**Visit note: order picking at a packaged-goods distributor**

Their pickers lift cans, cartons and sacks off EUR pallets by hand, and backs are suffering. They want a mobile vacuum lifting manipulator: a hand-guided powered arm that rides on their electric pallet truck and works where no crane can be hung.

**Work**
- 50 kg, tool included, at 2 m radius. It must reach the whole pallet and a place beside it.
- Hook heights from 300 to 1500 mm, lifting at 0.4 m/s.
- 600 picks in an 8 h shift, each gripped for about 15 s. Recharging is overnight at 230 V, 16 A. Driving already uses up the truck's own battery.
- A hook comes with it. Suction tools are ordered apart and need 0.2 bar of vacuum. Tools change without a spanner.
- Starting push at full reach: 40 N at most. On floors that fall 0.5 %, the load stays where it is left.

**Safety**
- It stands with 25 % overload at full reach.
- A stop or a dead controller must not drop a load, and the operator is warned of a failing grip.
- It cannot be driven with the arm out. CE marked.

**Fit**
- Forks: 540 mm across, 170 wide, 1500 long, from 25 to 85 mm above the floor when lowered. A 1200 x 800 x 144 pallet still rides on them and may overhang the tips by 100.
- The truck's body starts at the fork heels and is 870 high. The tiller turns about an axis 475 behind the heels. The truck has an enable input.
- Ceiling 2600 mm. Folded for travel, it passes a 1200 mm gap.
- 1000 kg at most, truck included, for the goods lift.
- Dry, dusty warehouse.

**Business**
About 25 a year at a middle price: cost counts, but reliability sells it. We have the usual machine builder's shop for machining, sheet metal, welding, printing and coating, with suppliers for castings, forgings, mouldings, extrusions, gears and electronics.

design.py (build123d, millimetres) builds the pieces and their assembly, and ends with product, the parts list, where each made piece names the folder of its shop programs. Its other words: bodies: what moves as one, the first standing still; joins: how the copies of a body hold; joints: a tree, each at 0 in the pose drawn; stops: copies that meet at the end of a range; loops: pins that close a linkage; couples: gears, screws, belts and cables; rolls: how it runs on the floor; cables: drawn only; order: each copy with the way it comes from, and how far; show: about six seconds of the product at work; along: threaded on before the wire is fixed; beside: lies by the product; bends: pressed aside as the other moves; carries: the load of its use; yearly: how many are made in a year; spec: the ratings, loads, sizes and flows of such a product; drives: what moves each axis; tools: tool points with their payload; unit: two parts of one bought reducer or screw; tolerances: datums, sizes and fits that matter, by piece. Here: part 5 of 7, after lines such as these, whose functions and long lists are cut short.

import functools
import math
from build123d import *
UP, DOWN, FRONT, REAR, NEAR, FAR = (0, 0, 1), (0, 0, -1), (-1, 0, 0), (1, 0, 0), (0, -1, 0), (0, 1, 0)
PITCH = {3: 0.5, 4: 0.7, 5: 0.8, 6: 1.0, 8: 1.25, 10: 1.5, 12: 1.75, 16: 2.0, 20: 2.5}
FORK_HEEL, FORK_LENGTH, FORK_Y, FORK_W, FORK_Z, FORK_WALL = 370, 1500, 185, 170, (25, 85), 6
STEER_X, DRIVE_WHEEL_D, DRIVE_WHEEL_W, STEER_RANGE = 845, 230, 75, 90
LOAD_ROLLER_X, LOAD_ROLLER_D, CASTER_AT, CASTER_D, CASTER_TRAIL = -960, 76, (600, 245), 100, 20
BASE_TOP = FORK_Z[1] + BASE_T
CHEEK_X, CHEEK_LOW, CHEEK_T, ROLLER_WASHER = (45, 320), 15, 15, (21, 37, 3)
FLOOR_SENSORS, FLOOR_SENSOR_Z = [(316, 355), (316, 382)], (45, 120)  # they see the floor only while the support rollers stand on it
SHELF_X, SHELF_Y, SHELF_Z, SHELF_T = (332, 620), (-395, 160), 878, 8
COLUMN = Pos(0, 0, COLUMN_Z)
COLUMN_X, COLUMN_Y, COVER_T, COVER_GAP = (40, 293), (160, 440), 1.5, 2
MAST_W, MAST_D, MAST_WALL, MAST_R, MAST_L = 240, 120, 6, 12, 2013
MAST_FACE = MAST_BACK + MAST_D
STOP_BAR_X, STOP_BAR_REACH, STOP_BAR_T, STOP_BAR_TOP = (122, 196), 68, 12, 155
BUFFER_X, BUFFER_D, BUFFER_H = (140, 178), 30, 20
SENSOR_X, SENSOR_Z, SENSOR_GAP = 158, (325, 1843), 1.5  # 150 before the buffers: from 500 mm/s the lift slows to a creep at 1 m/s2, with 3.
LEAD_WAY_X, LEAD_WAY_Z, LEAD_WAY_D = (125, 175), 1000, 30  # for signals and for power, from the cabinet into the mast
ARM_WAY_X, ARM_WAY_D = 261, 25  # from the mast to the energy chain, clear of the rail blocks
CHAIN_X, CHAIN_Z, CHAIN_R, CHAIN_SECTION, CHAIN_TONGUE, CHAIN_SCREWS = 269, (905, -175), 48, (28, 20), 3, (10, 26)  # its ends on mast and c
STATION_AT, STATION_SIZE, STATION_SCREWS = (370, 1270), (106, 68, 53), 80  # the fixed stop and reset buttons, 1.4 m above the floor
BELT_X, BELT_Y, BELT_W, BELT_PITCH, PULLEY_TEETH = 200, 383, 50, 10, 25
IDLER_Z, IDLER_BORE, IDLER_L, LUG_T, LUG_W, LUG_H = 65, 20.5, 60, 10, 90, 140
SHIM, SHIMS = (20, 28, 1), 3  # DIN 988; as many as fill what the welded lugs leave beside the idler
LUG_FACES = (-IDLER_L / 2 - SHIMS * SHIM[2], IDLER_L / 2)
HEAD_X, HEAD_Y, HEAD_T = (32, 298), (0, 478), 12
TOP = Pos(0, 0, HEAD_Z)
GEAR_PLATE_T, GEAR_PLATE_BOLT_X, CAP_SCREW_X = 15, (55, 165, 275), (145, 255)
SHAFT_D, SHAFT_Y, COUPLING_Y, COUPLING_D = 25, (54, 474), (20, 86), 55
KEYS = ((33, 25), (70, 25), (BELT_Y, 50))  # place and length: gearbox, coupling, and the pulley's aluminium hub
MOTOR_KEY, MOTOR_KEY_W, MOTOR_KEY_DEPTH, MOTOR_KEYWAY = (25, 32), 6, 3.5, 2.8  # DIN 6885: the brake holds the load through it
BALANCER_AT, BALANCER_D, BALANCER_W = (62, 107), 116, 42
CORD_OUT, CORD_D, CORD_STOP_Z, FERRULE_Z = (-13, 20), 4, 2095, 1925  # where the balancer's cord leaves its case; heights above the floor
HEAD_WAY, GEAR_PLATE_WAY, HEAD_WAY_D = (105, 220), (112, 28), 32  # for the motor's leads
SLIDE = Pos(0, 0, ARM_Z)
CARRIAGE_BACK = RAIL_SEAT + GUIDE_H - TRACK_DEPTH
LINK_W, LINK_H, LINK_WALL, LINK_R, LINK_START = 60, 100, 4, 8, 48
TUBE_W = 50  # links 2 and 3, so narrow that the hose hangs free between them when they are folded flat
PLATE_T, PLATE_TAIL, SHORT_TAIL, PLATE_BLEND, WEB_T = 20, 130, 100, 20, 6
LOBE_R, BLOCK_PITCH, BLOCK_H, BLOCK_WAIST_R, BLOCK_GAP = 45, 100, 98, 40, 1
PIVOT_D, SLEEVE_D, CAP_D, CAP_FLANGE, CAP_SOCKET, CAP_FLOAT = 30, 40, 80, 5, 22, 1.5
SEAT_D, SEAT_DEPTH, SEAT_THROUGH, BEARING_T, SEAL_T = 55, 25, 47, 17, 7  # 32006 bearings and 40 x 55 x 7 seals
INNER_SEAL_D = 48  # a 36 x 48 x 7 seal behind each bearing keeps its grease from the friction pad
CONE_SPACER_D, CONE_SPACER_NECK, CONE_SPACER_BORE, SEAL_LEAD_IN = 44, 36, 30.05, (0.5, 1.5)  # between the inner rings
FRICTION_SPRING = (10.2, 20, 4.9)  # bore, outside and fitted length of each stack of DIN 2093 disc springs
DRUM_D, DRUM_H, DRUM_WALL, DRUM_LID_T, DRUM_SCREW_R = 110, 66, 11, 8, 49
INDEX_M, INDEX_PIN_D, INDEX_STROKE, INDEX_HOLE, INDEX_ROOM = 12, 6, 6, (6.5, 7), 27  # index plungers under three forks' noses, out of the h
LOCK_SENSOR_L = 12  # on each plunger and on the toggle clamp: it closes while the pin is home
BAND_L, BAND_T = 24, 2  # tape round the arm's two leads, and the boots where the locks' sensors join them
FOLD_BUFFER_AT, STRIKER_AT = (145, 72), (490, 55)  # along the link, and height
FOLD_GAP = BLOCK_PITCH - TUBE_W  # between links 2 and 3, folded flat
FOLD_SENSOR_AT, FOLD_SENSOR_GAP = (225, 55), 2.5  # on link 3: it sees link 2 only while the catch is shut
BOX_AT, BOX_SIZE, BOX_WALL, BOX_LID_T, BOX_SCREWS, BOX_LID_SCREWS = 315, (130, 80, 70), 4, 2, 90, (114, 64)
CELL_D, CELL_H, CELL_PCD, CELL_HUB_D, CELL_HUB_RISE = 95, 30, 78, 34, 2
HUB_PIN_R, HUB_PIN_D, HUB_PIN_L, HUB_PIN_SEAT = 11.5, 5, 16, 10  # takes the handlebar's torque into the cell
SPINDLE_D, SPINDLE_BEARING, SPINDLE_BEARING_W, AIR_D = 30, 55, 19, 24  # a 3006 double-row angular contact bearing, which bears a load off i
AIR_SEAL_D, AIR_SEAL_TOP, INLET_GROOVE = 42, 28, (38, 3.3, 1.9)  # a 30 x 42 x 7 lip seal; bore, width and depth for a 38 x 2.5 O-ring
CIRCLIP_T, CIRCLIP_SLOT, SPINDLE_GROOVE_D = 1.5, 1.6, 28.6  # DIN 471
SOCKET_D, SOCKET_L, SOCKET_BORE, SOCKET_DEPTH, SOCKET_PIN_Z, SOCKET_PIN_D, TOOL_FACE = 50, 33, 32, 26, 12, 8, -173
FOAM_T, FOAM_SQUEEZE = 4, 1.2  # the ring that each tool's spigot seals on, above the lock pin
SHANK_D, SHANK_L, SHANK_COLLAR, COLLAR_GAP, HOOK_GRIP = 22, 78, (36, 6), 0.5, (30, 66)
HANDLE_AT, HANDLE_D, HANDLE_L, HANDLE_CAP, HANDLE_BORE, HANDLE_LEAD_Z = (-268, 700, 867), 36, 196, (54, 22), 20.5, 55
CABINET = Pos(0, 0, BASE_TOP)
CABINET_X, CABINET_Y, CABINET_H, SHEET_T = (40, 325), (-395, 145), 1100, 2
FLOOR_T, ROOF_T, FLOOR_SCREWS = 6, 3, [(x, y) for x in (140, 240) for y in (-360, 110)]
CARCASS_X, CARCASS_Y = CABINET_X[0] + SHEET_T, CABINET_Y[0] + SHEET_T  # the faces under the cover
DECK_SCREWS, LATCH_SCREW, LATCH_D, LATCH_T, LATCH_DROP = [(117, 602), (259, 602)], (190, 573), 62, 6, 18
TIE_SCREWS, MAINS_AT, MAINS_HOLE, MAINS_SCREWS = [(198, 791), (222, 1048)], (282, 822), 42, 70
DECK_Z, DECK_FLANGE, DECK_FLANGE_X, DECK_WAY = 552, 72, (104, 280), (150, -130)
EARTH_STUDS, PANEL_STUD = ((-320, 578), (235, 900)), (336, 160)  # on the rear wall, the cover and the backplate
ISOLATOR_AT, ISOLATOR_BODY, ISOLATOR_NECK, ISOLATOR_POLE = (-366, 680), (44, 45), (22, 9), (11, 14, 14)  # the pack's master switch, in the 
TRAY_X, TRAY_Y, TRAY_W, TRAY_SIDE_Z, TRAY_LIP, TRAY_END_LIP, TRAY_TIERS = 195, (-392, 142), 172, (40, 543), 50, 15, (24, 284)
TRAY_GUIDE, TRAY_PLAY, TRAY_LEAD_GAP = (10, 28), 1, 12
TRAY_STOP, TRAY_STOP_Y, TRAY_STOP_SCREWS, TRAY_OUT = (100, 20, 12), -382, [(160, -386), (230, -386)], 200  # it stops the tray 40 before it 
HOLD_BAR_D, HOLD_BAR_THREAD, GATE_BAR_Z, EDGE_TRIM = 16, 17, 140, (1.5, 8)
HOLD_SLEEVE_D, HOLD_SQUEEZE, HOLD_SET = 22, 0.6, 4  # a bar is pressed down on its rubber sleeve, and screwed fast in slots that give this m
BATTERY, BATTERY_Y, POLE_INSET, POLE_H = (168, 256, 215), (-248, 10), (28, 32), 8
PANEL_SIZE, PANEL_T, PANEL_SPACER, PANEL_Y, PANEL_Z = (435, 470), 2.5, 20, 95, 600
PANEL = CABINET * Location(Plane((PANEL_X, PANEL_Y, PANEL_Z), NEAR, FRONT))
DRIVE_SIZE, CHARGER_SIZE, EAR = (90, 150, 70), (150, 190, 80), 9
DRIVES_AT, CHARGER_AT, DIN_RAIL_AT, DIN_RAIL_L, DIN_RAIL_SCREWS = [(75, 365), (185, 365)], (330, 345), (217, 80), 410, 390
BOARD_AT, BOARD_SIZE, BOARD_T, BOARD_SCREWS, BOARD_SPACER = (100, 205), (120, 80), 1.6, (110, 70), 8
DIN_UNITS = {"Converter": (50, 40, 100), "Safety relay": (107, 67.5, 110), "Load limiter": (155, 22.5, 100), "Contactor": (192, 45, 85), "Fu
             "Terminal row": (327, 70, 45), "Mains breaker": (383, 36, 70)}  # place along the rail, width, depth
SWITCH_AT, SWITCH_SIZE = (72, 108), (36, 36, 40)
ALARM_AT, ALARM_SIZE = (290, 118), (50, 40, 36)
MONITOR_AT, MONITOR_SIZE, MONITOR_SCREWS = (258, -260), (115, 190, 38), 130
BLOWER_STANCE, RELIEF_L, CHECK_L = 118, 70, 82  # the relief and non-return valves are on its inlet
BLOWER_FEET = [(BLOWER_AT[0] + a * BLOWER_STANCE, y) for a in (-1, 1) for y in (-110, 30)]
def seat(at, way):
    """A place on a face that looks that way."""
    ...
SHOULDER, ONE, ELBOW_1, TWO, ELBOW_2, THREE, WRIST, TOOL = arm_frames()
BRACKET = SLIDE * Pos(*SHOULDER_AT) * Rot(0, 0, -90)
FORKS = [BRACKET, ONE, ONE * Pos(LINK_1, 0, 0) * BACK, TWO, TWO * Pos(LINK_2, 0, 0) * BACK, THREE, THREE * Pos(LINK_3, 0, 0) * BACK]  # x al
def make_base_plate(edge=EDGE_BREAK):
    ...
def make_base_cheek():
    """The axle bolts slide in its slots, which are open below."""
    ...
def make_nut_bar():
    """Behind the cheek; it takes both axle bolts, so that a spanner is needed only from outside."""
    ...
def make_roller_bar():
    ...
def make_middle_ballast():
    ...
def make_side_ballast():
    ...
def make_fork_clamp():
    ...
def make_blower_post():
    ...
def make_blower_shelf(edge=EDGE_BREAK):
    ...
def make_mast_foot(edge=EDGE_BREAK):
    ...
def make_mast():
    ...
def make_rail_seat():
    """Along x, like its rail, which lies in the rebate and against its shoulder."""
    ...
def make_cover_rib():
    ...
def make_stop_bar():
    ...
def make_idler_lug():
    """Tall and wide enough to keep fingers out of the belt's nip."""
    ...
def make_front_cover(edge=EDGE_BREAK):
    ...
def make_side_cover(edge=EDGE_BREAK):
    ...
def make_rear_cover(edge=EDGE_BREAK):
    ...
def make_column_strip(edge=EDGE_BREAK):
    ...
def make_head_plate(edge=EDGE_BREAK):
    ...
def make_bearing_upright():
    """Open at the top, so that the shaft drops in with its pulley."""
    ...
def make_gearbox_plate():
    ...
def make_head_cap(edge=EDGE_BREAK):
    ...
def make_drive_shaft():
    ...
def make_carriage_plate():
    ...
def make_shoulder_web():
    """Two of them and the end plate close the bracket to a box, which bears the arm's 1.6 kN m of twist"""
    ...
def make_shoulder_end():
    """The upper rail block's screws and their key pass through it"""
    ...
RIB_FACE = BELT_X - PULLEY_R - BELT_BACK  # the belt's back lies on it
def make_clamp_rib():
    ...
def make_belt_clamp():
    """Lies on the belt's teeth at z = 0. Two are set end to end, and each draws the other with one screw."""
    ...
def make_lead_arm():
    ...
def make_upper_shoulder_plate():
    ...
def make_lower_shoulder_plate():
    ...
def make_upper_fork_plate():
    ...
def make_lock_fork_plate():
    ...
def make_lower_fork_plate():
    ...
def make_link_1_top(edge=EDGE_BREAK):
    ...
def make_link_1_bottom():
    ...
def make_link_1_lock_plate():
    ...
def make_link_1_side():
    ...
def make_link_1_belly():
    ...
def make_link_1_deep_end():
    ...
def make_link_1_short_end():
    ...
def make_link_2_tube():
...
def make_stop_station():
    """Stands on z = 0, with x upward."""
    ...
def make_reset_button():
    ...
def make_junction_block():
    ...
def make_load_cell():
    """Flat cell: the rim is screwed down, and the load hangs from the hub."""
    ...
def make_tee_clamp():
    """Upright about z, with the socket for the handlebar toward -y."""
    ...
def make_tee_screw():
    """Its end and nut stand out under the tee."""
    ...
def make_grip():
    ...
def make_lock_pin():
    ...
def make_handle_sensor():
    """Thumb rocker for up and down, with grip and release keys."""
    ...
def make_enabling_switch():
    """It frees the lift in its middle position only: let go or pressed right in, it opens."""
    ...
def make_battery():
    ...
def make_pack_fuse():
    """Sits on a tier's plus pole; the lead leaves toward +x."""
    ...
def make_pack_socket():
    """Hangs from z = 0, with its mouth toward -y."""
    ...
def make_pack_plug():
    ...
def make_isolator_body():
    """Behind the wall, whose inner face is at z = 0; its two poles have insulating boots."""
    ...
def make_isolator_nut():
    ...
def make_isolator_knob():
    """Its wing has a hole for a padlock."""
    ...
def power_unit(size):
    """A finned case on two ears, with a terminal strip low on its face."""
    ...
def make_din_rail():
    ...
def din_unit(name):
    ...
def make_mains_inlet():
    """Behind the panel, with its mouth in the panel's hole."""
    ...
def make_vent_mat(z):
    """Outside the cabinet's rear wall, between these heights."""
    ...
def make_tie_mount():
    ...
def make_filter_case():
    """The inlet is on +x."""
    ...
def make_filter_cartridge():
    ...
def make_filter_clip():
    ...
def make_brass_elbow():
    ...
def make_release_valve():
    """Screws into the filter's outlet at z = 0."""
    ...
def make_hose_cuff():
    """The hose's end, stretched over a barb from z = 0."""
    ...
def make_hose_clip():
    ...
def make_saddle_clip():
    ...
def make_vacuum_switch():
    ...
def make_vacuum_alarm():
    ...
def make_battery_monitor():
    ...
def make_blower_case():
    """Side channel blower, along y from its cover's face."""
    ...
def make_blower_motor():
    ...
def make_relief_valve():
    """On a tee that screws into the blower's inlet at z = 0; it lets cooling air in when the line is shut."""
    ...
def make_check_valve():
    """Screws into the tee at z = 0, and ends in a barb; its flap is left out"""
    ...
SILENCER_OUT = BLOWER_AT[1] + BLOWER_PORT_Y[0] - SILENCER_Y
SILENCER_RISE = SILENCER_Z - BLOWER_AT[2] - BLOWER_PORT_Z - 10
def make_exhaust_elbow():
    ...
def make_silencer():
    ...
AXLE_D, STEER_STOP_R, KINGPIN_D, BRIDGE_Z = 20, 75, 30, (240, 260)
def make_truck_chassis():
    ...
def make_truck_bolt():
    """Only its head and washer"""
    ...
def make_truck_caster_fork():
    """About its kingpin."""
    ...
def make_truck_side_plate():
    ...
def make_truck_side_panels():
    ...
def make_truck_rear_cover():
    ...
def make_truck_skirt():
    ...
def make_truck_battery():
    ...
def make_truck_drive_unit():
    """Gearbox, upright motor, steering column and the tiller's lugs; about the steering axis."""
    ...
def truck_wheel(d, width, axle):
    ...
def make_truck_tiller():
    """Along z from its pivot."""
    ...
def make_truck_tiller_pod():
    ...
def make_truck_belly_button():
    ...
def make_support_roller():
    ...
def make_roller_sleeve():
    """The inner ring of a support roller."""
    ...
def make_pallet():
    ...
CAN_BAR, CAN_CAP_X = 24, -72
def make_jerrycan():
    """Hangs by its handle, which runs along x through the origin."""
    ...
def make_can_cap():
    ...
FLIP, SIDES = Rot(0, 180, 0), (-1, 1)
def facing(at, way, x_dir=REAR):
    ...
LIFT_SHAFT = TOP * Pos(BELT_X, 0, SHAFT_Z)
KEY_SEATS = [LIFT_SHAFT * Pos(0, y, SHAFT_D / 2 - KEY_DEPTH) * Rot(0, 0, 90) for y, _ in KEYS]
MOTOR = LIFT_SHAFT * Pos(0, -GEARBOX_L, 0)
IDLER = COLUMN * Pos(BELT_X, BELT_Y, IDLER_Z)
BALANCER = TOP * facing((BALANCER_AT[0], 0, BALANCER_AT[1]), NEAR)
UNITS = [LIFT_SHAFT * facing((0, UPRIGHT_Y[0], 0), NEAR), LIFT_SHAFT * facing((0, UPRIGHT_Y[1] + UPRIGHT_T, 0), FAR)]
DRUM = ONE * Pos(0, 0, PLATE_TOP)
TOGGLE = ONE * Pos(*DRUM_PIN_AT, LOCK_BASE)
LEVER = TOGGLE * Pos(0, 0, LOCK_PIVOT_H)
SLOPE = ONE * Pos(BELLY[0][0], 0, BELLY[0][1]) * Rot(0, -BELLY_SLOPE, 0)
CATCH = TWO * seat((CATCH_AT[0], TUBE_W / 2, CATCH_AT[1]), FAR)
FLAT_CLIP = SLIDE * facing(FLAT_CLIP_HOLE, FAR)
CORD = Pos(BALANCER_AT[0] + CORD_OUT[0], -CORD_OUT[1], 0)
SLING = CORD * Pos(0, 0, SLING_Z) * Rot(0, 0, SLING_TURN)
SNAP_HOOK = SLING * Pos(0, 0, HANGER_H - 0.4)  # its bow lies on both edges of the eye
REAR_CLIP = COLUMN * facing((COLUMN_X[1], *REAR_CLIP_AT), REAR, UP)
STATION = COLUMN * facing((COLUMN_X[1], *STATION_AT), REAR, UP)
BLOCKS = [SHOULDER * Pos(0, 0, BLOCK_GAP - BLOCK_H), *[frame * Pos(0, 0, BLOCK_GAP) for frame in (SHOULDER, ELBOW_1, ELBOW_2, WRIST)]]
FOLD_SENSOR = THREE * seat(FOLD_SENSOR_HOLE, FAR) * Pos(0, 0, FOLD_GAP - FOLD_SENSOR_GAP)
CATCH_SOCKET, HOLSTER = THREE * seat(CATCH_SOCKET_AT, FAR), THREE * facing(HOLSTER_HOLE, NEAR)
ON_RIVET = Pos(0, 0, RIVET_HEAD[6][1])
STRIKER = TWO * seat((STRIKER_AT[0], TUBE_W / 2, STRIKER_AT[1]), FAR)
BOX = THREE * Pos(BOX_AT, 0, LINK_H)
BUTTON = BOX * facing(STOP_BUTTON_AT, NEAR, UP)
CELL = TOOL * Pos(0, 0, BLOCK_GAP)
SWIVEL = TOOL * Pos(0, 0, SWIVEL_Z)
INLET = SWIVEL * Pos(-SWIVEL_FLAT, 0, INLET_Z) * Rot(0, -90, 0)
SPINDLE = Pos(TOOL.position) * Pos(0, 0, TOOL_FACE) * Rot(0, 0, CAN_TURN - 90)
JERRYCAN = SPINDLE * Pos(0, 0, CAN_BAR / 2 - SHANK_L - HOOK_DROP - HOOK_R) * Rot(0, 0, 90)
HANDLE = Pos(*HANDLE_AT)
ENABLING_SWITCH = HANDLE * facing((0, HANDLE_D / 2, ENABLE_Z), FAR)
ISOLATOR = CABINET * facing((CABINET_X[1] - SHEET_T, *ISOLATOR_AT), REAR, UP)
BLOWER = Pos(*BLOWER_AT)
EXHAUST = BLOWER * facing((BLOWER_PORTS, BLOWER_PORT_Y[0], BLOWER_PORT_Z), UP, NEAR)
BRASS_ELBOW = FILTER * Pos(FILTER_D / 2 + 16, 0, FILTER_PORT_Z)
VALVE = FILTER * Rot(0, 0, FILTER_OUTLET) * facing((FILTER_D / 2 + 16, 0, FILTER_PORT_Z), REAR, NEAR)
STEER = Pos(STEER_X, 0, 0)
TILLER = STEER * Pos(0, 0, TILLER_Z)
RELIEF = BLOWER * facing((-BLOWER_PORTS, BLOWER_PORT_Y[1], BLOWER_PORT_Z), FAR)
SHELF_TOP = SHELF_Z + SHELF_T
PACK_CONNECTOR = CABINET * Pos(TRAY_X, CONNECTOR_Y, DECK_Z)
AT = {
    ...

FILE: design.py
    "Blower mount": [Pos(*p, SHELF_TOP) for p in BLOWER_FEET],
    "Blower screw with thread lock": [Pos(*p, SHELF_TOP + BUFFER_H + 5) for p in BLOWER_FEET],
}
AT["Roller inner ring"], AT["Bearing unit inner ring"] = AT["Support roller"], UNITS
AT["Pivot inner ring"] = AT["Pivot outer ring"]
AT["Bearing unit bolt"] = [washer * Pos(0, 0, 2.5) for washer in AT["Bearing unit washer"]]

AT["Spare screw"] = [washer * Pos(0, 0, 1.6) for washer in AT["Spare washer"]]
AT["Earth lug"] = [*[stud * Pos(0, 0, 1) for stud in AT["Earth stud"]], PANEL * Pos(*PANEL_STUD) * Rot(0, 0, 90)]
AT["Earth nut"] = [lug * Pos(0, 0, 1.2) for lug in AT["Earth lug"]]
ON_DIN_RAIL = {name: PANEL * Pos(u, DIN_RAIL_AT[1], 0) for name, (u, _, _) in DIN_UNITS.items()}

if __name__ == "__main__":
    assembly = Compound(children=[
        Pos(0, 0, FORK_Z[1]) * make_base_plate(),  # Base plate-1
        *[at * make_base_cheek() for at in AT["Base cheek"]],  # Base cheek
        *[at * make_blower_post() for at in AT["Blower post"]],  # Blower post
        Pos(0, 0, SHELF_Z) * make_blower_shelf(),  # Blower shelf-1
        *[at * make_roller_bar() for at in AT["Roller bar"]],  # Roller bar
        *[at * make_nut_bar() for at in AT["Nut bar"]],  # Nut bar
        *[at * make_support_roller() for at in AT["Support roller"]],  # Support roller
        *[at * make_roller_sleeve() for at in AT["Roller inner ring"]],  # Roller inner ring
        *[at * ring(*ROLLER_WASHER) for at in AT["Roller washer"]],  # Roller washer
        *[at * make_hex_bolt(20, 80) for at in AT["Roller bolt"]],  # Roller bolt
        *[at * make_hex_bolt(6, 20) for at in AT["Jack screw"]],  # Jack screw
        *[at * make_m6_nut(3) for at in AT["Jack lock nut"]],  # Jack lock nut
        *[at * make_eye_bolt() for at in AT["Eye bolt"]],  # Eye bolt
        *[at * make_middle_ballast() for at in AT["Middle ballast"]],  # Middle ballast
        *[at * make_side_ballast() for at in AT["Side ballast"]],  # Side ballast
        *[at * make_hex_bolt(12, 70) for at in AT["Ballast bolt"]],  # Ballast bolt
        *[at * make_fork_clamp() for at in AT["Fork clamp"]],  # Fork clamp
        *[at * make_sunk_screw(12, 90) for at in AT["Clamp bolt"]],  # Clamp bolt
        *[at * make_floor_sensor() for at in AT["Floor sensor"]],  # Floor sensor

        COLUMN * make_mast_foot(),  # Mast foot-1
        COLUMN * make_mast(),  # Mast-1
        *[at * make_rail_seat() for at in AT["Rail seat"]],  # Rail seat
        *[at * make_cover_rib() for at in AT["Cover rib"]],  # Cover rib
        COLUMN * Pos(0, 0, STOP_BAR_TOP) * make_stop_bar(),  # Stop bar-1
        *[at * make_idler_lug() for at in AT["Idler lug"]],  # Idler lug
        TOP * make_head_plate(),  # Head plate-1
        *[at * make_bearing_upright() for at in AT["Bearing upright"]],  # Bearing upright
        *[at * make_sunk_screw(12, 40) for at in AT["Foot bolt"]],  # Foot bolt
        *[at * make_rail() for at in AT["Rail"]],  # Rail
        *[at * make_cap_screw(6, 25) for at in AT["Rail screw"]],  # Rail screw
        *[at * make_buffer(BUFFER_D, BUFFER_H, 8, 20) for at in AT["End buffer"]],  # End buffer
        *[at * make_inductive_sensor(CARRIAGE_BACK - SENSOR_GAP - MAST_FACE) for at in AT["Limit sensor"]],  # Limit sensor
        COLUMN * make_front_cover(),  # Front cover-1
        COLUMN * make_side_cover(),  # Side cover-1
        COLUMN * make_rear_cover(),  # Rear cover-1
        COLUMN * make_column_strip(),  # Column strip-1
        *[at * make_button_screw(5, 12) for at in AT["Front cover screw"]],  # Front cover screw
        *[at * make_button_screw(5, 12) for at in AT["Side cover screw"]],  # Side cover screw
        *[at * make_button_screw(5, 12) for at in AT["Rear cover screw"]],  # Rear cover screw
        *[at * make_button_screw(6, 12) for at in AT["Strip screw"]],  # Strip screw
        *[at * make_clinch_nut() for at in AT["Strip nut"]],  # Strip nut
        *[at * make_clinch_nut() for at in AT["Spare nut"]],  # Spare nut
        *[at * ring(6.4, 18, 1.6) for at in AT["Spare washer"]],  # Spare washer
        *[at * make_button_screw(6, 12) for at in AT["Spare screw"]],  # Spare screw
        *[at * make_slot_brush() for at in AT["Slot brush"]],  # Slot brush
        STATION * make_stop_station(),  # Stop station-1
        STATION * Pos(STATION_BUTTONS[0], 0, STATION_SIZE[2]) * make_stop_button_head(),  # Stop station head-1
        STATION * Pos(STATION_BUTTONS[1], 0, STATION_SIZE[2]) * make_reset_button(),  # Reset button-1
        *[at * make_button_screw(5, 12) for at in AT["Station screw"]],  # Station screw
        REAR_CLIP * Pos(0, 0, -COVER_T) * FLIP * make_clinch_nut(5),  # Clip nut-1
        REAR_CLIP * make_cable_clip(SMALL_CLIP_BORE),  # Small clip-1
        REAR_CLIP * Pos(0, 0, CLIP_T) * make_button_screw(5, 8),  # Small clip screw-1
        *[at * make_chain_end() for at in AT["Chain end"]],  # Chain end
        *[at * make_button_screw(5, 8) for at in AT["Chain screw"]],  # Chain screw

        IDLER * make_idler_pulley(),  # Idler pulley-1
        IDLER * make_idler_sleeve(),  # Idler inner ring-1
        *[at * ring(*SHIM) for at in AT["Idler shim"]],  # Idler shim
        IDLER * facing((0, LUG_FACES[1] + LUG_T, 0), FAR) * make_hex_bolt(20, 110),  # Idler bolt-1
        IDLER * facing((0, LUG_FACES[0] - LUG_T, 0), NEAR) * make_lock_nut(),  # Idler nut-1
        IDLER * make_belt(),  # Lift belt-1
        LIFT_SHAFT * make_drive_shaft(),  # Drive shaft-1
        *[at * make_key(KEYS[0][1]) for at in AT["Shaft key"]],  # Shaft key
        KEY_SEATS[2] * make_key(KEYS[2][1]),  # Pulley key-1
        LIFT_SHAFT * Pos(0, BELT_Y, 0) * make_drive_pulley(),  # Drive pulley-1
        LIFT_SHAFT * seat((SHAFT_D / 2 + 12, BELT_Y + GRUB_Y, 0), REAR) * make_grub_screw(8, 12),  # Pulley set screw-1
        *[at * make_unit_housing() for at in AT["Bearing unit housing"]],  # Bearing unit housing
        *[at * make_unit_inner_ring() for at in AT["Bearing unit inner ring"]],  # Bearing unit inner ring
        *[at * make_grub_screw(6, 6) for at in AT["Ring set screw"]],  # Ring set screw
        *[at * ring(13, 24, 2.5) for at in AT["Bearing unit washer"]],  # Bearing unit washer
        *[at * make_hex_bolt(12, 30) for at in AT["Bearing unit bolt"]],  # Bearing unit bolt
        LIFT_SHAFT * make_coupling(),  # Coupling-1
        TOP * make_gearbox_plate(),  # Gearbox plate-1
        *[at * make_cap_screw(8, 25) for at in AT["Gearbox plate screw"]],  # Gearbox plate screw
        LIFT_SHAFT * make_gearbox_case(),  # Gearbox case-1
        *[at * make_gearbox_ring_gear() for at in AT["Gearbox ring gear"]],  # Gearbox ring gear
        LIFT_SHAFT * make_gearbox_output(),  # Gearbox output-1
        LIFT_SHAFT * make_gearbox_input(),  # Gearbox input-1
        *[at * make_cap_screw(8, 30) for at in AT["Gearbox screw"]],  # Gearbox screw
        MOTOR * make_motor_case(),  # Motor case-1
        MOTOR * make_motor_stator(),  # Motor stator-1
        MOTOR * make_motor_rotor(),  # Motor rotor-1
        MOTOR * sleeve_along_y(180, 40, 96, 25.1),  # Motor brake-1
        MOTOR * sleeve_along_y(235, 30, 70, 25.1),  # Motor encoder-1
        *[at * make_cap_screw(8, 35) for at in AT["Motor screw"]],  # Motor screw
        MOTOR * Pos(0, MOTOR_KEY[0], MOTOR_KEY_Z) * Rot(0, 0, 90) * make_key(MOTOR_KEY[1], MOTOR_KEY_W, MOTOR_KEY_W),  # Motor key-1
        LIFT_SHAFT * Pos(0, HUB_SCREW_Y, MOTOR_KEY_Z + MOTOR_KEY_W + 12) * make_grub_screw(8, 12),  # Hub set screw-1
        BALANCER * make_balancer_case(),  # Balancer case-1
        BALANCER * Pos(0, 0, BALANCER_W - 3) * make_balancer_face(),  # Balancer face-1
        BALANCER * Pos(0, 0, BALANCER_W + 5) * make_cap_screw(8, 60),  # Balancer screw-1
        CORD * Pos(0, 0, CORD_STOP_Z) * make_cord_bead(20, 24),  # Cord stop-1
        CORD * Pos(0, 0, FERRULE_Z) * make_cord_bead(12, 30),  # Cord ferrule-1
        SNAP_HOOK * make_snap_hook(),  # Snap hook-1
        SLING * make_hose_hanger(),  # Hose hanger-1
        *[at * make_lead_tie() for at in AT["Lead tie"]],  # Lead tie
        TOP * make_head_cap(),  # Head cap-1
        *[at * make_button_screw(6, 12) for at in AT["Head cap screw"]],  # Head cap screw
        *[at * make_cap_screw(8, 12) for at in AT["Head plate screw"]],  # Head plate screw

        SLIDE * make_carriage_plate(),  # Carriage plate-1
        *[at * make_shoulder_web() for at in AT["Shoulder web"]],  # Shoulder web
        BRACKET * make_shoulder_end(),  # Shoulder end-1
        BRACKET * Pos(0, 0, LINK_H) * make_upper_shoulder_plate(),  # Upper shoulder plate-1
        BRACKET * Pos(0, 0, -BLOCK_H - PLATE_T) * make_lower_shoulder_plate(),  # Lower shoulder plate-1
        SLIDE * Pos(RIB_FACE, 0, 0) * make_clamp_rib(),  # Clamp rib-1
        SLIDE * Pos(0, 0, CHAIN_Z[1] + sum(CHAIN_SCREWS) / 2) * make_lead_arm(),  # Lead arm-1
        *[at * make_rail_block() for at in AT["Rail block"]],  # Rail block
        *[at * make_cap_screw(6, 25) for at in AT["Rail block screw"]],  # Rail block screw
        *[at * make_belt_clamp() for at in AT["Belt clamp"]],  # Belt clamp
        *[at * make_cap_screw(6, 25) for at in AT["Belt clamp screw"]],  # Belt clamp screw
        *[at * make_cap_screw(8, 100) for at in AT["Tension screw"]],  # Tension screw

        ONE * Pos(0, 0, LINK_H) * make_link_1_top(),  # Link 1 top-1
        FORKS[1] * Pos(0, 0, -BLOCK_H - PLATE_T) * make_link_1_bottom(),  # Link 1 bottom-1
        FORKS[2] * Pos(0, 0, -PLATE_T) * make_link_1_lock_plate(),  # Link 1 lock plate-1
        *[at * make_link_1_side() for at in AT["Link 1 side"]],  # Link 1 side
        SLOPE * make_link_1_belly(),  # Link 1 belly-1
        FORKS[1] * make_link_1_deep_end(),  # Link 1 deep end-1
        FORKS[2] * make_link_1_short_end(),  # Link 1 short end-1
        TWO * make_link_2_tube(),  # Link 2 tube-1
        THREE * make_link_3_tube(),  # Link 3 tube-1
        TWO * Pos(0, 0, -PLATE_T) * make_lock_fork_plate(),  # Lock fork plate-1
        *[at * make_upper_fork_plate() for at in AT["Upper fork plate"]],  # Upper fork plate
        *[at * make_lower_fork_plate() for at in AT["Lower fork plate"]],  # Lower fork plate
        *[at * make_tube_end() for at in AT["Tube end"]],  # Tube end
        *[at * make_pivot_block() for at in AT["Pivot block"]],  # Pivot block
        BLOCKS[-1] * make_wrist_block(),  # Wrist block-1
        *[at * make_shoulder_pilot() for at in AT["Shoulder pilot"]],  # Shoulder pilot
        *[at * make_pivot_outer_ring() for at in AT["Pivot outer ring"]],  # Pivot outer ring
        *[at * make_pivot_inner_ring() for at in AT["Pivot inner ring"]],  # Pivot inner ring
        *[at * make_lip_seal(SLEEVE_D, SEAT_D) for at in AT["Pivot seal"]],  # Pivot seal
        *[at * make_lip_seal(CONE_SPACER_NECK, INNER_SEAL_D + 0.2) for at in AT["Inner seal"]],  # Inner seal
        *[at * make_shoulder_shaft() for at in AT["Shoulder shaft"]],  # Shoulder shaft
        *[at * make_elbow_shaft() for at in AT["Elbow shaft"]],  # Elbow shaft
        *[at * make_shoulder_spacer() for at in AT["Shoulder spacer"]],  # Shoulder spacer
        *[at * make_elbow_spacer() for at in AT["Elbow spacer"]],  # Elbow spacer
        *[at * make_friction_pad() for at in AT["Friction pad"]],  # Friction pad
        *[at * ring(*FRICTION_SPRING) for at in AT["Heavy friction spring"]],  # Heavy friction spring
        *[at * ring(*FRICTION_SPRING) for at in AT["Medium friction spring"]],  # Medium friction spring
        *[at * ring(*FRICTION_SPRING) for at in AT["Light friction spring"]],  # Light friction spring
        *[at * make_friction_screw() for at in AT["Friction screw"]],  # Friction screw
        *[at * make_pull_dowel() for at in AT["Stop pin"]],  # Stop pin
        *[at * make_upper_cap() for at in AT["Upper cap"]],  # Upper cap
        *[at * make_small_preload_cap() for at in AT["Small preload cap"]],  # Small preload cap
        *[at * make_preload_cap() for at in AT["Preload cap"]],  # Preload cap
        *[at * make_sunk_screw(12, 30) for at in AT["Pivot screw with thread lock"]],  # Pivot screw with thread lock
        *[at * make_sunk_screw(6, 20) for at in AT["Cap screw"]],  # Cap screw
        DRUM * make_lock_drum(),  # Lock drum-1
        DRUM * Pos(0, 0, DRUM_H) * make_drum_lid(),  # Drum lid-1
        *[at * make_sunk_screw(5, 16) for at in AT["Drum lid screw"]],  # Drum lid screw
        TOGGLE * make_toggle_body(),  # Toggle body-1
        TOGGLE * make_toggle_plunger(),  # Toggle plunger-1
        TOGGLE * Pos(0, 0, TOGGLE_SENSOR_Z) * ring(20, TOGGLE_SENSOR_D, LOCK_SENSOR_L),  # Toggle sensor-1
        LEVER * make_toggle_lever(),  # Toggle lever-1
        LEVER * seat((LOCK_HANDLE[0] - 8, 0, 0), LOCK_WAY) * make_toggle_grip(),  # Toggle grip-1
        *[at * make_index_body() for at in AT["Index plunger body"]],  # Index plunger body
        *[at * make_index_pin() for at in AT["Index plunger pin"]],  # Index plunger pin
        *[at * ring(INDEX_PIN_D + 0.06, INDEX_SENSOR_D, LOCK_SENSOR_L) for at in AT["Index plunger sensor"]],  # Index plunger sensor
        *[at * make_hose_saddle() for at in AT["Hose saddle"]],  # Hose saddle
        *[at * make_button_screw(6, 25) for at in AT["Saddle screw with thread lock"]],  # Saddle screw with thread lock
        *[at * make_saddle_clip() for at in AT["Saddle clip"]],  # Saddle clip
        *[at * make_cable_clip(CLIP_BORE) for at in AT["Cable clip"]],  # Cable clip
        FLAT_CLIP * make_flat_clip(),  # Flat clip-1
        *[at * make_button_screw(5, 20) for at in AT["Clip screw"]],  # Clip screw
        *[at * make_lead_band(ARM_LEADS, BAND_T, BAND_L) for at in AT["Lead branch"]],  # Lead branch
        *[at * make_lead_band(ARM_LEADS, 2 * BAND_T, BAND_L) for at in AT["Lead wrap"]],  # Lead wrap
        *[at * make_rivet_nut(5) for at in AT["Small rivet nut"]],  # Small rivet nut
        *[at * make_rivet_nut(6) for at in AT["Rivet nut"]],  # Rivet nut
        ONE * seat((FOLD_BUFFER_AT[0], LINK_W / 2, FOLD_BUFFER_AT[1]), FAR) * make_fold_buffer(),  # Fold buffer-1
        STRIKER * ON_RIVET * make_catch_peg(),  # Catch peg-1
        CATCH_SOCKET * ON_RIVET * make_catch_socket(),  # Catch socket-1
        FOLD_SENSOR * make_inductive_sensor(FOLD_GAP - FOLD_SENSOR_GAP),  # Fold sensor-1
        HOLSTER * ON_RIVET * make_holster(),  # Holster-1
        HOLSTER * ON_RIVET * Pos(0, 0, HOLSTER_SEAT) * make_button_screw(6, 25),  # Holster screw-1
        CATCH * Pos(0, 0, -LINK_WALL) * make_tube_spacer(),  # Tube spacer-1
        CATCH * make_fold_stop(),  # Fold stop-1
        CATCH * Pos(0, 0, -TUBE_W) * FLIP * make_cap_screw(8, 65),  # Fold stop screw-1
        BOX * make_control_box(),  # Control box-1
        BOX * Pos(0, 0, BOX_SIZE[2]) * make_control_box_lid(),  # Control box lid-1
        *[at * ring(6.4, 12, 1.6) for at in AT["Box washer"]],  # Box washer
        *[at * make_button_screw(6, 25) for at in AT["Box screw"]],  # Box screw
        *[at * make_tapping_screw() for at in AT["Box lid screw"]],  # Box lid screw
        BUTTON * make_stop_button_body(),  # Stop button body-1
        BUTTON * make_stop_button_head(),  # Stop button head-1
        BUTTON * make_stop_button_contacts(),  # Stop button contacts-1
        BUTTON * Pos(0, 0, 2 - BOX_WALL) * make_stop_button_nut(),  # Stop button nut-1
        *[at * make_junction_block() for at in AT["Junction block"]],  # Junction block

        WRIST * Pos(0, 0, BLOCK_GAP) * make_head_bracket(),  # Head bracket-1
        *[at * make_cap_screw(8, 30) for at in AT["Bracket screw"]],  # Bracket screw
        CELL * make_load_cell(),  # Load cell-1
        *[at * make_cap_screw(6, 40) for at in AT["Cell screw"]],  # Cell screw
        CELL * Pos(0, 0, CELL_H - 10) * make_cap_screw(12, 40),  # Hub screw-1
        SWIVEL * make_swivel_body(),  # Swivel body-1
        SWIVEL * Pos(*HUB_PIN_AT) * Pos(0, 0, -HUB_PIN_SEAT) * make_dowel(HUB_PIN_D, HUB_PIN_L, 0.8),  # Hub pin-1
        SWIVEL * Pos(0, 0, AIR_SEAL_TOP) * FLIP * make_lip_seal(SPINDLE_D, AIR_SEAL_D + 0.2),  # Swivel seal-1
        INLET * Pos(0, 0, 1.25 - INLET_GROOVE[2]) * make_inlet_o_ring(),  # Inlet O-ring-1
        SWIVEL * make_swivel_outer_ring(),  # Swivel outer ring-1
        SWIVEL * make_swivel_inner_ring(),  # Swivel inner ring-1
        SWIVEL * make_bearing_retainer(),  # Bearing retainer-1
        *[at * make_sunk_screw(5, 16) for at in AT["Retainer screw"]],  # Retainer screw
        INLET * make_inlet_block(),  # Inlet block-1
        *[at * make_cap_screw(6, 60) for at in AT["Inlet screw"]],  # Inlet screw
        *[at * make_handlebar() for at in AT["Handlebar"]],  # Handlebar
        *[at * make_cap_screw(6, 25) for at in AT["Handlebar screw with thread lock"]],  # Handlebar screw with thread lock
        *[at * make_tee_clamp() for at in AT["Tee clamp"]],  # Tee clamp
        *[at * make_tee_screw() for at in AT["Tee screw"]],  # Tee screw
        *[at * make_grip_post() for at in AT["Grip post"]],  # Grip post
        *[at * make_grip() for at in AT["Grip"]],  # Grip
        SPINDLE * make_tool_spindle(),  # Tool spindle-1
        SPINDLE * Pos(0, 0, SPINDLE_GROOVE) * make_circlip(SPINDLE_GROOVE_D, 5),  # Spindle circlip-1
        SPINDLE * Pos(0, 0, SOCKET_DEPTH - FOAM_T) * ring(AIR_D, SOCKET_BORE - 0.4, FOAM_T),  # Socket seal-1
        SPINDLE * seat((SOCKET_D / 2, 0, SOCKET_PIN_Z), REAR) * make_lock_pin(),  # Lock pin-1
        SPINDLE * make_hook_shank(),  # Hook shank-1
        SPINDLE * seat(TOOL_KEY_AT, FAR) * Pos(0, 0, -HUB_PIN_SEAT) * make_dowel(HUB_PIN_D, HUB_PIN_L, 0.8),  # Tool key-1
        SPINDLE * Pos(0, 0, -SHANK_L) * make_hook(),  # Hook-1
        SPINDLE * Pos(0, 0, -SHANK_COLLAR[1] - HOOK_GRIP[1]) * ring(SHANK_D + 0.05, *HOOK_GRIP),  # Hook grip-1
        HANDLE * make_handle_body(),  # Handle body-1
        HANDLE * Pos(0, 0, HANDLE_L) * make_handle_sensor(),  # Handle rocker-1
        ENABLING_SWITCH * make_enabling_switch(),  # Enabling switch-1
        *[at * make_gland() for at in AT["Lead gland"]],  # Lead gland

        CABINET * make_cabinet_floor(),  # Cabinet floor-1
        CABINET * make_cabinet_shell(),  # Cabinet shell-1
        CABINET * make_vent_mat(VENT_MATS[0]),  # Lower vent mat-1
        CABINET * make_vent_mat(VENT_MATS[1]),  # Upper vent mat-1
        CABINET * make_corner_post(),  # Corner post-1
        CABINET * Pos(0, 0, DECK_Z) * make_cabinet_deck(),  # Cabinet deck-1
        CABINET * Pos(0, 0, WALL_Z[1]) * make_cabinet_roof(),  # Cabinet roof-1
        *[at * make_tray_guide() for at in AT["Tray guide"]],  # Tray guide
        *[at * make_tray_roller() for at in AT["Tray roller"]],  # Tray roller
        *[at * make_m6_nut() for at in AT["Tray roller nut"]],  # Tray roller nut
        CABINET * Pos(TRAY_X, TRAY_STOP_Y, FLOOR_T) * make_tray_stop(),  # Tray stop-1
        *[at * make_button_screw(6, 30) for at in AT["Tray stop screw"]],  # Tray stop screw
        *[at * make_sunk_screw(6, 20) for at in AT["Floor screw"]],  # Floor screw
        *[at * make_clinch_nut() for at in AT["Front nut"]],  # Front nut
        *[at * make_clinch_nut() for at in AT["Side nut"]],  # Side nut
        *[at * make_grommet(LEAD_WAY_D, 24, SHEET_T) for at in AT["Large grommet"]],  # Large grommet
        *[at * make_grommet(LEAD_WAY_D, 25, COVER_T + MAST_WALL) for at in AT["Mast grommet"]],  # Mast grommet

        COLUMN * seat((ARM_WAY_X, MAST_FACE, LEAD_WAY_Z), FAR) * make_grommet(ARM_WAY_D, 20, MAST_WALL),  # Arm grommet-1
        TOP * Pos(*HEAD_WAY) * make_grommet(HEAD_WAY_D, 27, HEAD_T),  # Head grommet-1
        TOP * seat((GEAR_PLATE_WAY[0], 0, GEAR_PLATE_WAY[1]), NEAR) * make_grommet(HEAD_WAY_D, 27, GEAR_PLATE_T),  # Motor grommet-1
        THREE * Pos(BOX_AT + BOX_WAY_X, 0, 0) * FLIP * make_grommet(BOX_WAY_D, 25, LINK_WALL),  # Tube grommet-1
        BOX * Pos(BOX_WAY_X, 0, BOX_WALL) * make_grommet(BOX_WAY_D, 25, BOX_WALL + LINK_WALL),  # Box grommet-1
        *[at * make_grommet(SMALL_WAY_D, 15, ROOF_T) for at in AT["Roof grommet"]],  # Roof grommet
        *[at * make_grommet(SMALL_WAY_D, 15, SHEET_T) for at in AT["Wall grommet"]],  # Wall grommet
        CABINET * make_cabinet_cover(),  # Cabinet cover-1
        *[at * make_button_screw(6, 12) for at in AT["Cabinet front screw"]],  # Cabinet front screw
        *[at * make_button_screw(6, 12) for at in AT["Cabinet side screw"]],  # Cabinet side screw
        *[at * make_tie_mount() for at in AT["Tie mount"]],  # Tie mount
        CABINET * facing((MAINS_AT[0], CARCASS_Y, MAINS_AT[1]), NEAR) * make_mains_inlet(),  # Mains inlet-1
        *[at * make_button_screw(6, 12) for at in AT["Fitting screw"]],  # Fitting screw
        *[at * make_tray_side() for at in AT["Tray side"]],  # Tray side
        CABINET * Pos(TRAY_X, 0, TRAY_TIERS[0]) * make_tray_floor(),  # Tray floor-1
        CABINET * Pos(TRAY_X, 0, TRAY_TIERS[1]) * make_tray_tier(),  # Tray tier-1
        CABINET * Pos(TRAY_X, TRAY_STOP_Y + TRAY_STOP[1] + TRAY_OUT, TRAY_TIERS[0] - TRAY_STOP[2]) * make_tray_dog(),  # Tray dog-1
        CABINET * Pos(TRAY_X, TRAY_Y[0] + TRAY_LEAD_GAP, TRAY_TIERS[1] + TRAY_END_LIP) * make_edge_trim(),  # Edge trim-1
        *[at * make_battery() for at in AT["Battery"]],  # Battery
        *[at * make_hold_bar() for at in AT["Hold bar"]],  # Hold bar
        *[at * ring(0.97 * HOLD_BAR_D, HOLD_SLEEVE_D, BATTERY[0]) for at in AT["Hold sleeve"]],  # Hold sleeve
        *[at * make_button_screw(5, 16) for at in AT["Hold bar screw"]],  # Hold bar screw
        *[at * make_pack_fuse() for at in AT["Pack fuse"]],  # Pack fuse
        *[at * make_pole_screw(30) for at in AT["Fuse screw"]],  # Fuse screw
        *[at * make_pole_screw(10) for at in AT["Pole screw"]],  # Pole screw
        PACK_CONNECTOR * make_pack_socket(),  # Pack socket-1
        PACK_CONNECTOR * make_pack_plug(),  # Pack plug-1
        *[at * make_button_screw(5, 12) for at in AT["Socket screw"]],  # Socket screw
        ISOLATOR * make_isolator_body(),  # Isolator body-1
        ISOLATOR * Pos(0, 0, SHEET_T) * make_isolator_nut(),  # Isolator nut-1
        ISOLATOR * Pos(0, 0, ISOLATOR_NECK[1]) * make_isolator_knob(),  # Isolator knob-1
        *[at * make_weld_stud() for at in AT["Earth stud"]],  # Earth stud
        *[at * make_earth_lug() for at in AT["Earth lug"]],  # Earth lug
        *[at * make_m6_nut() for at in AT["Earth nut"]],  # Earth nut
        CABINET * make_battery_door(),  # Battery door-1
        *[at * make_clinch_nut() for at in AT["Door nut"]],  # Door nut
        *[at * make_button_screw(6, 12) for at in AT["Door screw"]],  # Door screw
        CABINET * facing((LATCH_SCREW[0], CABINET_Y[0], LATCH_SCREW[1] - LATCH_DROP), NEAR) * make_door_latch(),  # Door latch-1
        CABINET * seat((LATCH_SCREW[0], CABINET_Y[0] - LATCH_T, LATCH_SCREW[1]), NEAR) * make_button_screw(6, 16),  # Latch screw-1

        PANEL * make_backplate(),  # Backplate-1
        PANEL * Pos(*PANEL_STUD, -PANEL_T) * make_clinch_stud(),  # Backplate earth stud-1
        *[at * make_spacer() for at in AT["Panel spacer"]],  # Panel spacer
        *[at * make_button_screw(5, 10) for at in AT["Spacer screw"]],  # Spacer screw
        *[at * make_button_screw(5, 10) for at in AT["Panel screw"]],  # Panel screw
        PANEL * Pos(*DRIVES_AT[0]) * power_unit(DRIVE_SIZE),  # Servo drive-1
        PANEL * Pos(*DRIVES_AT[1]) * power_unit(DRIVE_SIZE),  # Blower drive-1
        PANEL * Pos(*CHARGER_AT) * power_unit(CHARGER_SIZE),  # Charger-1
        PANEL * Pos(*DIN_RAIL_AT) * make_din_rail(),  # DIN rail-1
        *[at * make_clinch_nut(5) for at in AT["Unit nut"]],  # Unit nut
        *[at * make_button_screw(5, 8) for at in AT["Unit screw with thread lock"]],  # Unit screw with thread lock
        ON_DIN_RAIL["Converter"] * din_unit("Converter"),  # Converter-1
        ON_DIN_RAIL["Safety relay"] * din_unit("Safety relay"),  # Safety relay-1
        ON_DIN_RAIL["Load limiter"] * din_unit("Load limiter"),  # Load limiter-1
        ON_DIN_RAIL["Contactor"] * din_unit("Contactor"),  # Contactor-1
        ON_DIN_RAIL["Fuse holder"] * din_unit("Fuse holder"),  # Fuse holder-1
        ON_DIN_RAIL["Terminal row"] * din_unit("Terminal row"),  # Terminal row-1
        ON_DIN_RAIL["Mains breaker"] * din_unit("Mains breaker"),  # Mains breaker-1
        *[at * ring(3, 4.2, BOARD_SPACER) for at in AT["Board standoff"]],  # Board standoff
        PANEL * Pos(*BOARD_AT, BOARD_SPACER - PANEL_T) * make_control_board(),  # Control board-1
        *[at * make_cap_screw(3, 6) for at in AT["Board screw"]],  # Board screw

        FILTER * make_filter_case(),  # Filter case-1
        FILTER * make_filter_cartridge(),  # Filter cartridge-1
        *[at * make_filter_clip() for at in AT["Filter clip"]],  # Filter clip
        BRASS_ELBOW * make_brass_elbow(),  # Brass elbow-1
        VALVE * make_release_valve(),  # Release valve-1
        *[at * make_hose_cuff() for at in AT["Hose cuff"]],  # Hose cuff
        *[at * make_hose_clip() for at in AT["Hose clip"]],  # Hose clip
        CABINET * Pos(*SWITCH_AT, CABINET_H) * make_vacuum_switch(),  # Vacuum switch-1
        CABINET * Pos(*ALARM_AT, CABINET_H) * make_vacuum_alarm(),  # Vacuum alarm-1
        CABINET * Pos(*MONITOR_AT, CABINET_H) * make_battery_monitor(),  # Battery monitor-1
        *[at * make_button_screw(6, 12) for at in AT["Roof screw"]],  # Roof screw
        *[at * make_buffer(BUFFER_D, BUFFER_H, 8, 20) for at in AT["Blower mount"]],  # Blower mount
        BLOWER * make_blower_case(),  # Blower case-1
        BLOWER * make_blower_motor(),  # Blower motor-1
        RELIEF * make_relief_valve(),  # Relief valve-1
        RELIEF * Pos(0, 0, RELIEF_L) * make_check_valve(),  # Non-return valve-1
        *[at * make_cap_screw(8, 12) for at in AT["Blower screw with thread lock"]],  # Blower screw with thread lock
        EXHAUST * make_exhaust_elbow(),  # Exhaust elbow-1
        EXHAUST * Pos(SILENCER_OUT, 0, SILENCER_RISE) * make_silencer(),  # Silencer-1

        Pos() * make_truck_chassis(),  # Truck chassis-1
        *[at * make_truck_bolt() for at in AT["Truck bolt"]],  # Truck bolt
        Pos() * make_truck_skirt(),  # Truck skirt-1
        Pos() * make_truck_side_panels(),  # Truck side panels-1
        Pos() * make_truck_rear_cover(),  # Truck rear cover-1
        Pos() * make_truck_battery(),  # Truck battery-1
        Pos() * make_truck_side_plate(),  # Truck side plate-1
        STEER * make_truck_drive_unit(),  # Truck drive unit-1
        STEER * Pos(0, 0, DRIVE_WHEEL_D / 2) * truck_wheel(DRIVE_WHEEL_D, DRIVE_WHEEL_W, 40),  # Truck drive wheel-1
        *[at * truck_wheel(LOAD_ROLLER_D, 81, AXLE_D) for at in AT["Truck load roller"]],  # Truck load roller
        *[at * make_truck_caster_fork() for at in AT["Truck caster fork"]],  # Truck caster fork
        *[at * truck_wheel(CASTER_D, 41, AXLE_D) for at in AT["Truck caster"]],  # Truck caster
        TILLER * make_truck_tiller(),  # Truck tiller-1
        TILLER * make_truck_tiller_pod(),  # Truck tiller pod-1
        TILLER * make_truck_belly_button(),  # Truck belly button-1

        Pos() * make_pallet(),  # Pallet-1
        JERRYCAN * make_jerrycan(),  # Jerrycan-1
        JERRYCAN * Pos(CAN_CAP_X, 0, -48) * make_can_cap(),  # Jerrycan cap-1
    ])


# ================================================================ The product
BLACK, BLUE, ZINC, STAINLESS, BRIGHT = "#141517 paint", "#0a6fd6 paint", "zinc steel", "stainless steel", "aluminium"
S355, S235, DC01, INOX, ALU = "structural steel S355", "mild steel S235", "steel DC01", "stainless steel 304", "aluminium 6061-T6"
MADE = {
    (S355, BLACK): ["Base plate", "Base cheek", "Blower post", "Blower shelf", "Roller bar", "Nut bar", "Fork clamp", "Mast foot", "Mast", "Rail seat", "Cover rib", "Stop bar", "Idler lug", "Head plate",
                    "Bearing upright", "Carriage plate", "Shoulder web", "Shoulder end", "Upper shoulder plate", "Lower shoulder plate", "Clamp rib", "Lead arm", "Link 1 top", "Link 1 bottom", "Link 1 side",
                    "Link 1 lock plate", "Link 1 belly", "Link 1 deep end", "Link 1 short end", "Link 2 tube", "Link 3 tube", "Upper fork plate", "Lock fork plate", "Lower fork plate", "Tube end", "Head bracket"],
    (S235, BLACK): ["Middle ballast", "Side ballast", "Door latch", "Tube spacer", "Tray dog", "Tray stop"],
    (S235, BLUE): ["Cabinet floor", "Tray guide"],
    (DC01, BLACK): ["Front cover", "Side cover", "Rear cover", "Tray side", "Tray floor", "Tray tier", "Control box lid"],
    (DC01, BLUE): ["Column strip", "Head cap", "Cabinet cover", "Battery door", "Cabinet shell", "Corner post", "Cabinet deck", "Cabinet roof"],
    ("galvanised steel DX51D", ZINC): ["Backplate"],
    ("steel C45", "steel"): ["Drive shaft"],
    ("alloy steel 42CrMo4", "steel"): ["Shoulder shaft", "Elbow shaft"],
    (INOX, STAINLESS): ["Upper cap", "Preload cap", "Small preload cap", "Hose saddle", "Fold stop", "Handlebar", "Grip post", "Tool spindle", "Hook shank", "Hook"],
    (ALU, BRIGHT): ["Gearbox plate", "Belt clamp", "Pivot block", "Wrist block", "Shoulder pilot", "Drum lid", "Swivel body", "Bearing retainer", "Inlet block", "Hold bar"],
    ("steel C45", "blackened steel"): ["Lock drum", "Shoulder spacer", "Elbow spacer"],
    ("acetal (POM)", "black plastic"): ["Handle body"],
    ("PA12", "dark grey plastic"): ["Control box"],
    ("FR4", "green plastic"): ["Control board"],
    ("phosphor bronze", "bronze"): ["Friction pad"],
}
STANDARD = {  # at assembly, every screw that carries load or moves with the arm is given thread lock
    "ISO4762 M3x6": ["Board screw"], "ISO4762 M6x25": ["Rail screw", "Rail block screw", "Belt clamp screw", "Handlebar screw with thread lock"],
    "ISO4762 M6x40": ["Cell screw"], "ISO4762 M6x60": ["Inlet screw"], "ISO4762 M8x12": ["Blower screw with thread lock", "Head plate screw"], "ISO4762 M8x25": ["Gearbox plate screw"],
    "ISO4762 M8x30": ["Gearbox screw", "Bracket screw"], "ISO4762 M8x35": ["Motor screw"], "ISO4762 M8x60": ["Balancer screw"], "ISO4762 M8x65": ["Fold stop screw"],
    "ISO4762 M8x100": ["Tension screw"], "ISO4762 M12x40": ["Hub screw"],
    "ISO7380 M5x8": ["Unit screw with thread lock", "Chain screw", "Small clip screw"], "ISO7380 M5x10": ["Spacer screw", "Panel screw"], "ISO7380 M5x16": ["Hold bar screw"], "ISO7380 M5x20": ["Clip screw"],
    "ISO7380 M5x12": ["Front cover screw", "Side cover screw", "Rear cover screw", "Socket screw", "Station screw"], "ISO7380 M6x16": ["Latch screw"],
    "ISO7380 M6x25": ["Saddle screw with thread lock", "Box screw", "Holster screw"], "ISO7380 M6x30": ["Tray stop screw"],
    "ISO7380 M6x12": ["Strip screw", "Spare screw", "Head cap screw", "Cabinet front screw", "Cabinet side screw", "Fitting screw", "Door screw", "Roof screw"],
    "ISO10642 M5x16": ["Drum lid screw", "Retainer screw"], "ISO10642 M6x20": ["Cap screw", "Floor screw"], "ISO10642 M12x30": ["Pivot screw with thread lock"], "ISO10642 M12x40": ["Foot bolt"],
    "ISO10642 M12x90": ["Clamp bolt"], "ISO4017 M6x20": ["Jack screw"], "ISO4035 M6": ["Jack lock nut"], "ISO4017 M12x30": ["Bearing unit bolt"], "ISO4017 M12x70": ["Ballast bolt"], "ISO4017 M20x80": ["Roller bolt"],
    "ISO7089 M6": ["Box washer"], "ISO7089 M12": ["Bearing unit washer"], "ISO7089 M20": ["Roller washer"], "ISO4026 M8x12": ["Pulley set screw", "Hub set screw"], "ISO4026 M6x6": ["Ring set screw"],
    "ISO4017 M20x110": ["Idler bolt"], "ISO7040 M20": ["Idler nut"], "ISO4032 M6": ["Earth nut", "Tray roller nut"], "TAPPING 2.9x9.5": ["Box lid screw"],
    "CLINCH M5": ["Unit nut", "Clip nut"], "CLINCH M6": ["Strip nut", "Spare nut", "Front nut", "Side nut", "Door nut"], "STANDOFF M3x8": ["Board standoff"], "GLAND M12": ["Lead gland"],
    "STUD M6x16": ["Backplate earth stud"], "ORING 38x2.5": ["Inlet O-ring"],
}


def unit(name, finish, grams, material="steel", **more):
    return {"bought": name, "finish": finish, "material": material, "grams": grams, **more}


def thread(male, d, points, way, depth, pitch=None):
    """Threads that start at these points and run that way."""
    return [{"male": male, "d": d, "pitch": pitch or PITCH[d], "from": list(p), "to": [a + depth * b for a, b in zip(p, way)]} for p in points]


ORIGIN, G_PITCH = [(0, 0, 0)], 2.309
TRUCK = "electric pallet truck 2000 kg, forks 540 x 1500, with 24 V 1.2 kW drive motor and brake, an enable input, and a gas spring in the tiller's hinge"
SERVO = "servo motor 48 V 1 kW, 3.2 N m, 3000 rpm, 116 mm flange, keyed shaft, with 8 N m brake and multiturn encoder"
GEARBOX = "planetary gearbox 25:1, two stages, 100 mm, 170 N m, keyed input hub"
GUIDE = "profile rail and carriage 25, long and low, 1820 long, 32.7 kN"
TAPER = "taper roller bearing 32006, 30 x 55 x 17"
SWIVEL_BEARING = "double-row angular contact ball bearing 3006 2RS, 30 x 55 x 19"
PACK_COUPLER = "battery connector, plug and socket, two poles, 120 A"
FLANGED = "two-bolt flange bearing UCFL205 with set screws"
ROLLER = "support roller 75 x 30, polyurethane on ball bearings, bore 20"
IDLER_UNIT = "toothed idler AT10, 25 teeth, for 50 mm belt, on ball bearings, bore 20"
TOGGLE_UNIT = "push toggle clamp, 2.5 kN, nose M16 x 1.5, with a position sensor, 24 V, NO, that closes while it is shut"
STOP_BUTTON = "emergency stop button 22 mm, 40 mm head, twist release, 2 NC"
STOP_STATION = "control station with emergency stop button, twist release, 2 NC, and reset button, 1 NO, IP65"
INDEX_UNIT = "index plunger M12 x 1.5, hardened pin 6, travel 6, with its own spring and rest position, and a position sensor, 24 V, NO, that closes while the pin is home"
BLOWER_UNIT = "side channel blower 48 V 0.75 kW, 140 m3/h, -200 mbar"
FILTER_UNIT = "vacuum filter G1 with clipped lid and paper cartridge"
SILENCER_UNIT = "exhaust silencer with elbow, G1 1/4"
BALANCER_UNIT = "spring balancer 2 to 3 kg, 2 m cord"
HANGER_UNIT = "hose hanger with two straps for 45 mm hose, on a snap hook DIN 5299 C 80 x 8"
TEE_UNIT = "tube connector, T clamp 22 x 22"
ISOLATOR_UNIT = "battery master switch 48 V 150 A, neck M22 x 1.5, with a knob that takes a padlock"
BUFFER = unit("rubber buffer mount 30 x 20 M8, stud 20 mm and tapped hole", "black rubber", 42, "rubber",
              threads=thread(True, 8, ORIGIN, DOWN, 20) + thread(False, 8, [(0, 0, BUFFER_H)], DOWN, 8))
GROMMETS = {"Large": (LEAD_WAY_D, SHEET_T), "Roof": (SMALL_WAY_D, ROOF_T), "Wall": (SMALL_WAY_D, SHEET_T), "Mast": (LEAD_WAY_D, COVER_T + MAST_WALL), "Arm": (ARM_WAY_D, MAST_WALL),
            "Head": (HEAD_WAY_D, HEAD_T), "Motor": (HEAD_WAY_D, GEAR_PLATE_T), "Tube": (BOX_WAY_D, LINK_WALL), "Box": (BOX_WAY_D, BOX_WALL + LINK_WALL)}
BOUGHT = {
    "Support roller": unit(ROLLER, "#c9c9c4 plastic", 420), "Roller inner ring": unit(ROLLER, "steel", 110),
    "Eye bolt": unit("eye bolt DIN580 M10, 230 kg, steel C15E, zinc-plated", ZINC, 93, threads=thread(True, 10, ORIGIN, DOWN, 17)),
    "Rail": unit(GUIDE, "steel", 5840), "Rail block": unit(GUIDE, "steel", 570, threads=thread(False, 6, GUIDE_TAPS, DOWN, 8)),
    "End buffer": BUFFER, "Blower mount": BUFFER,
    "Fold buffer": unit("conical rubber buffer 25 x 20, stud M6 x 12", "black rubber", 18, "rubber", threads=thread(True, 6, ORIGIN, DOWN, 12)),
    "Catch peg": unit("ball peg of a door retainer, 15 mm ball, stud M6 x 18", STAINLESS, 35, "stainless steel", threads=thread(True, 6, ORIGIN, DOWN, 18)),
    "Catch socket": unit("rubber socket of a door retainer, for a 15 mm ball, lets go at 120 N, stud M6 x 18", "black rubber", 25, "rubber", threads=thread(True, 6, ORIGIN, DOWN, 18)),
    "Holster": unit("rubber tool clip for 35 to 40 mm, one M6 screw", "black rubber", 25, "rubber"),
    "Floor sensor": unit("laser distance sensor M12, 20 to 80 mm, taught to 1 mm beyond the floor, 24 V, PNP NO", "nickel", 30, "brass",
                         threads=thread(True, 12, [(0, 0, FLOOR_SENSOR_Z[1] - BASE_TOP)], DOWN, FLOOR_SENSOR_Z[1] - FLOOR_SENSOR_Z[0], 1)),
    "Chain end": unit("end bracket of an energy chain 28 x 20, bend radius 48, 1000 long, with strain relief", "black plastic", 15, "PA6"),
    "Motor key": unit("parallel key DIN6885 A 6 x 6 x 32, steel C45", "steel", 8),
    "Heavy friction spring": unit("stack of four disc springs DIN 2093 A 20, in series, 6.2 long when free, 1470 N at 4.9", "blackened steel", 8, "spring steel"),
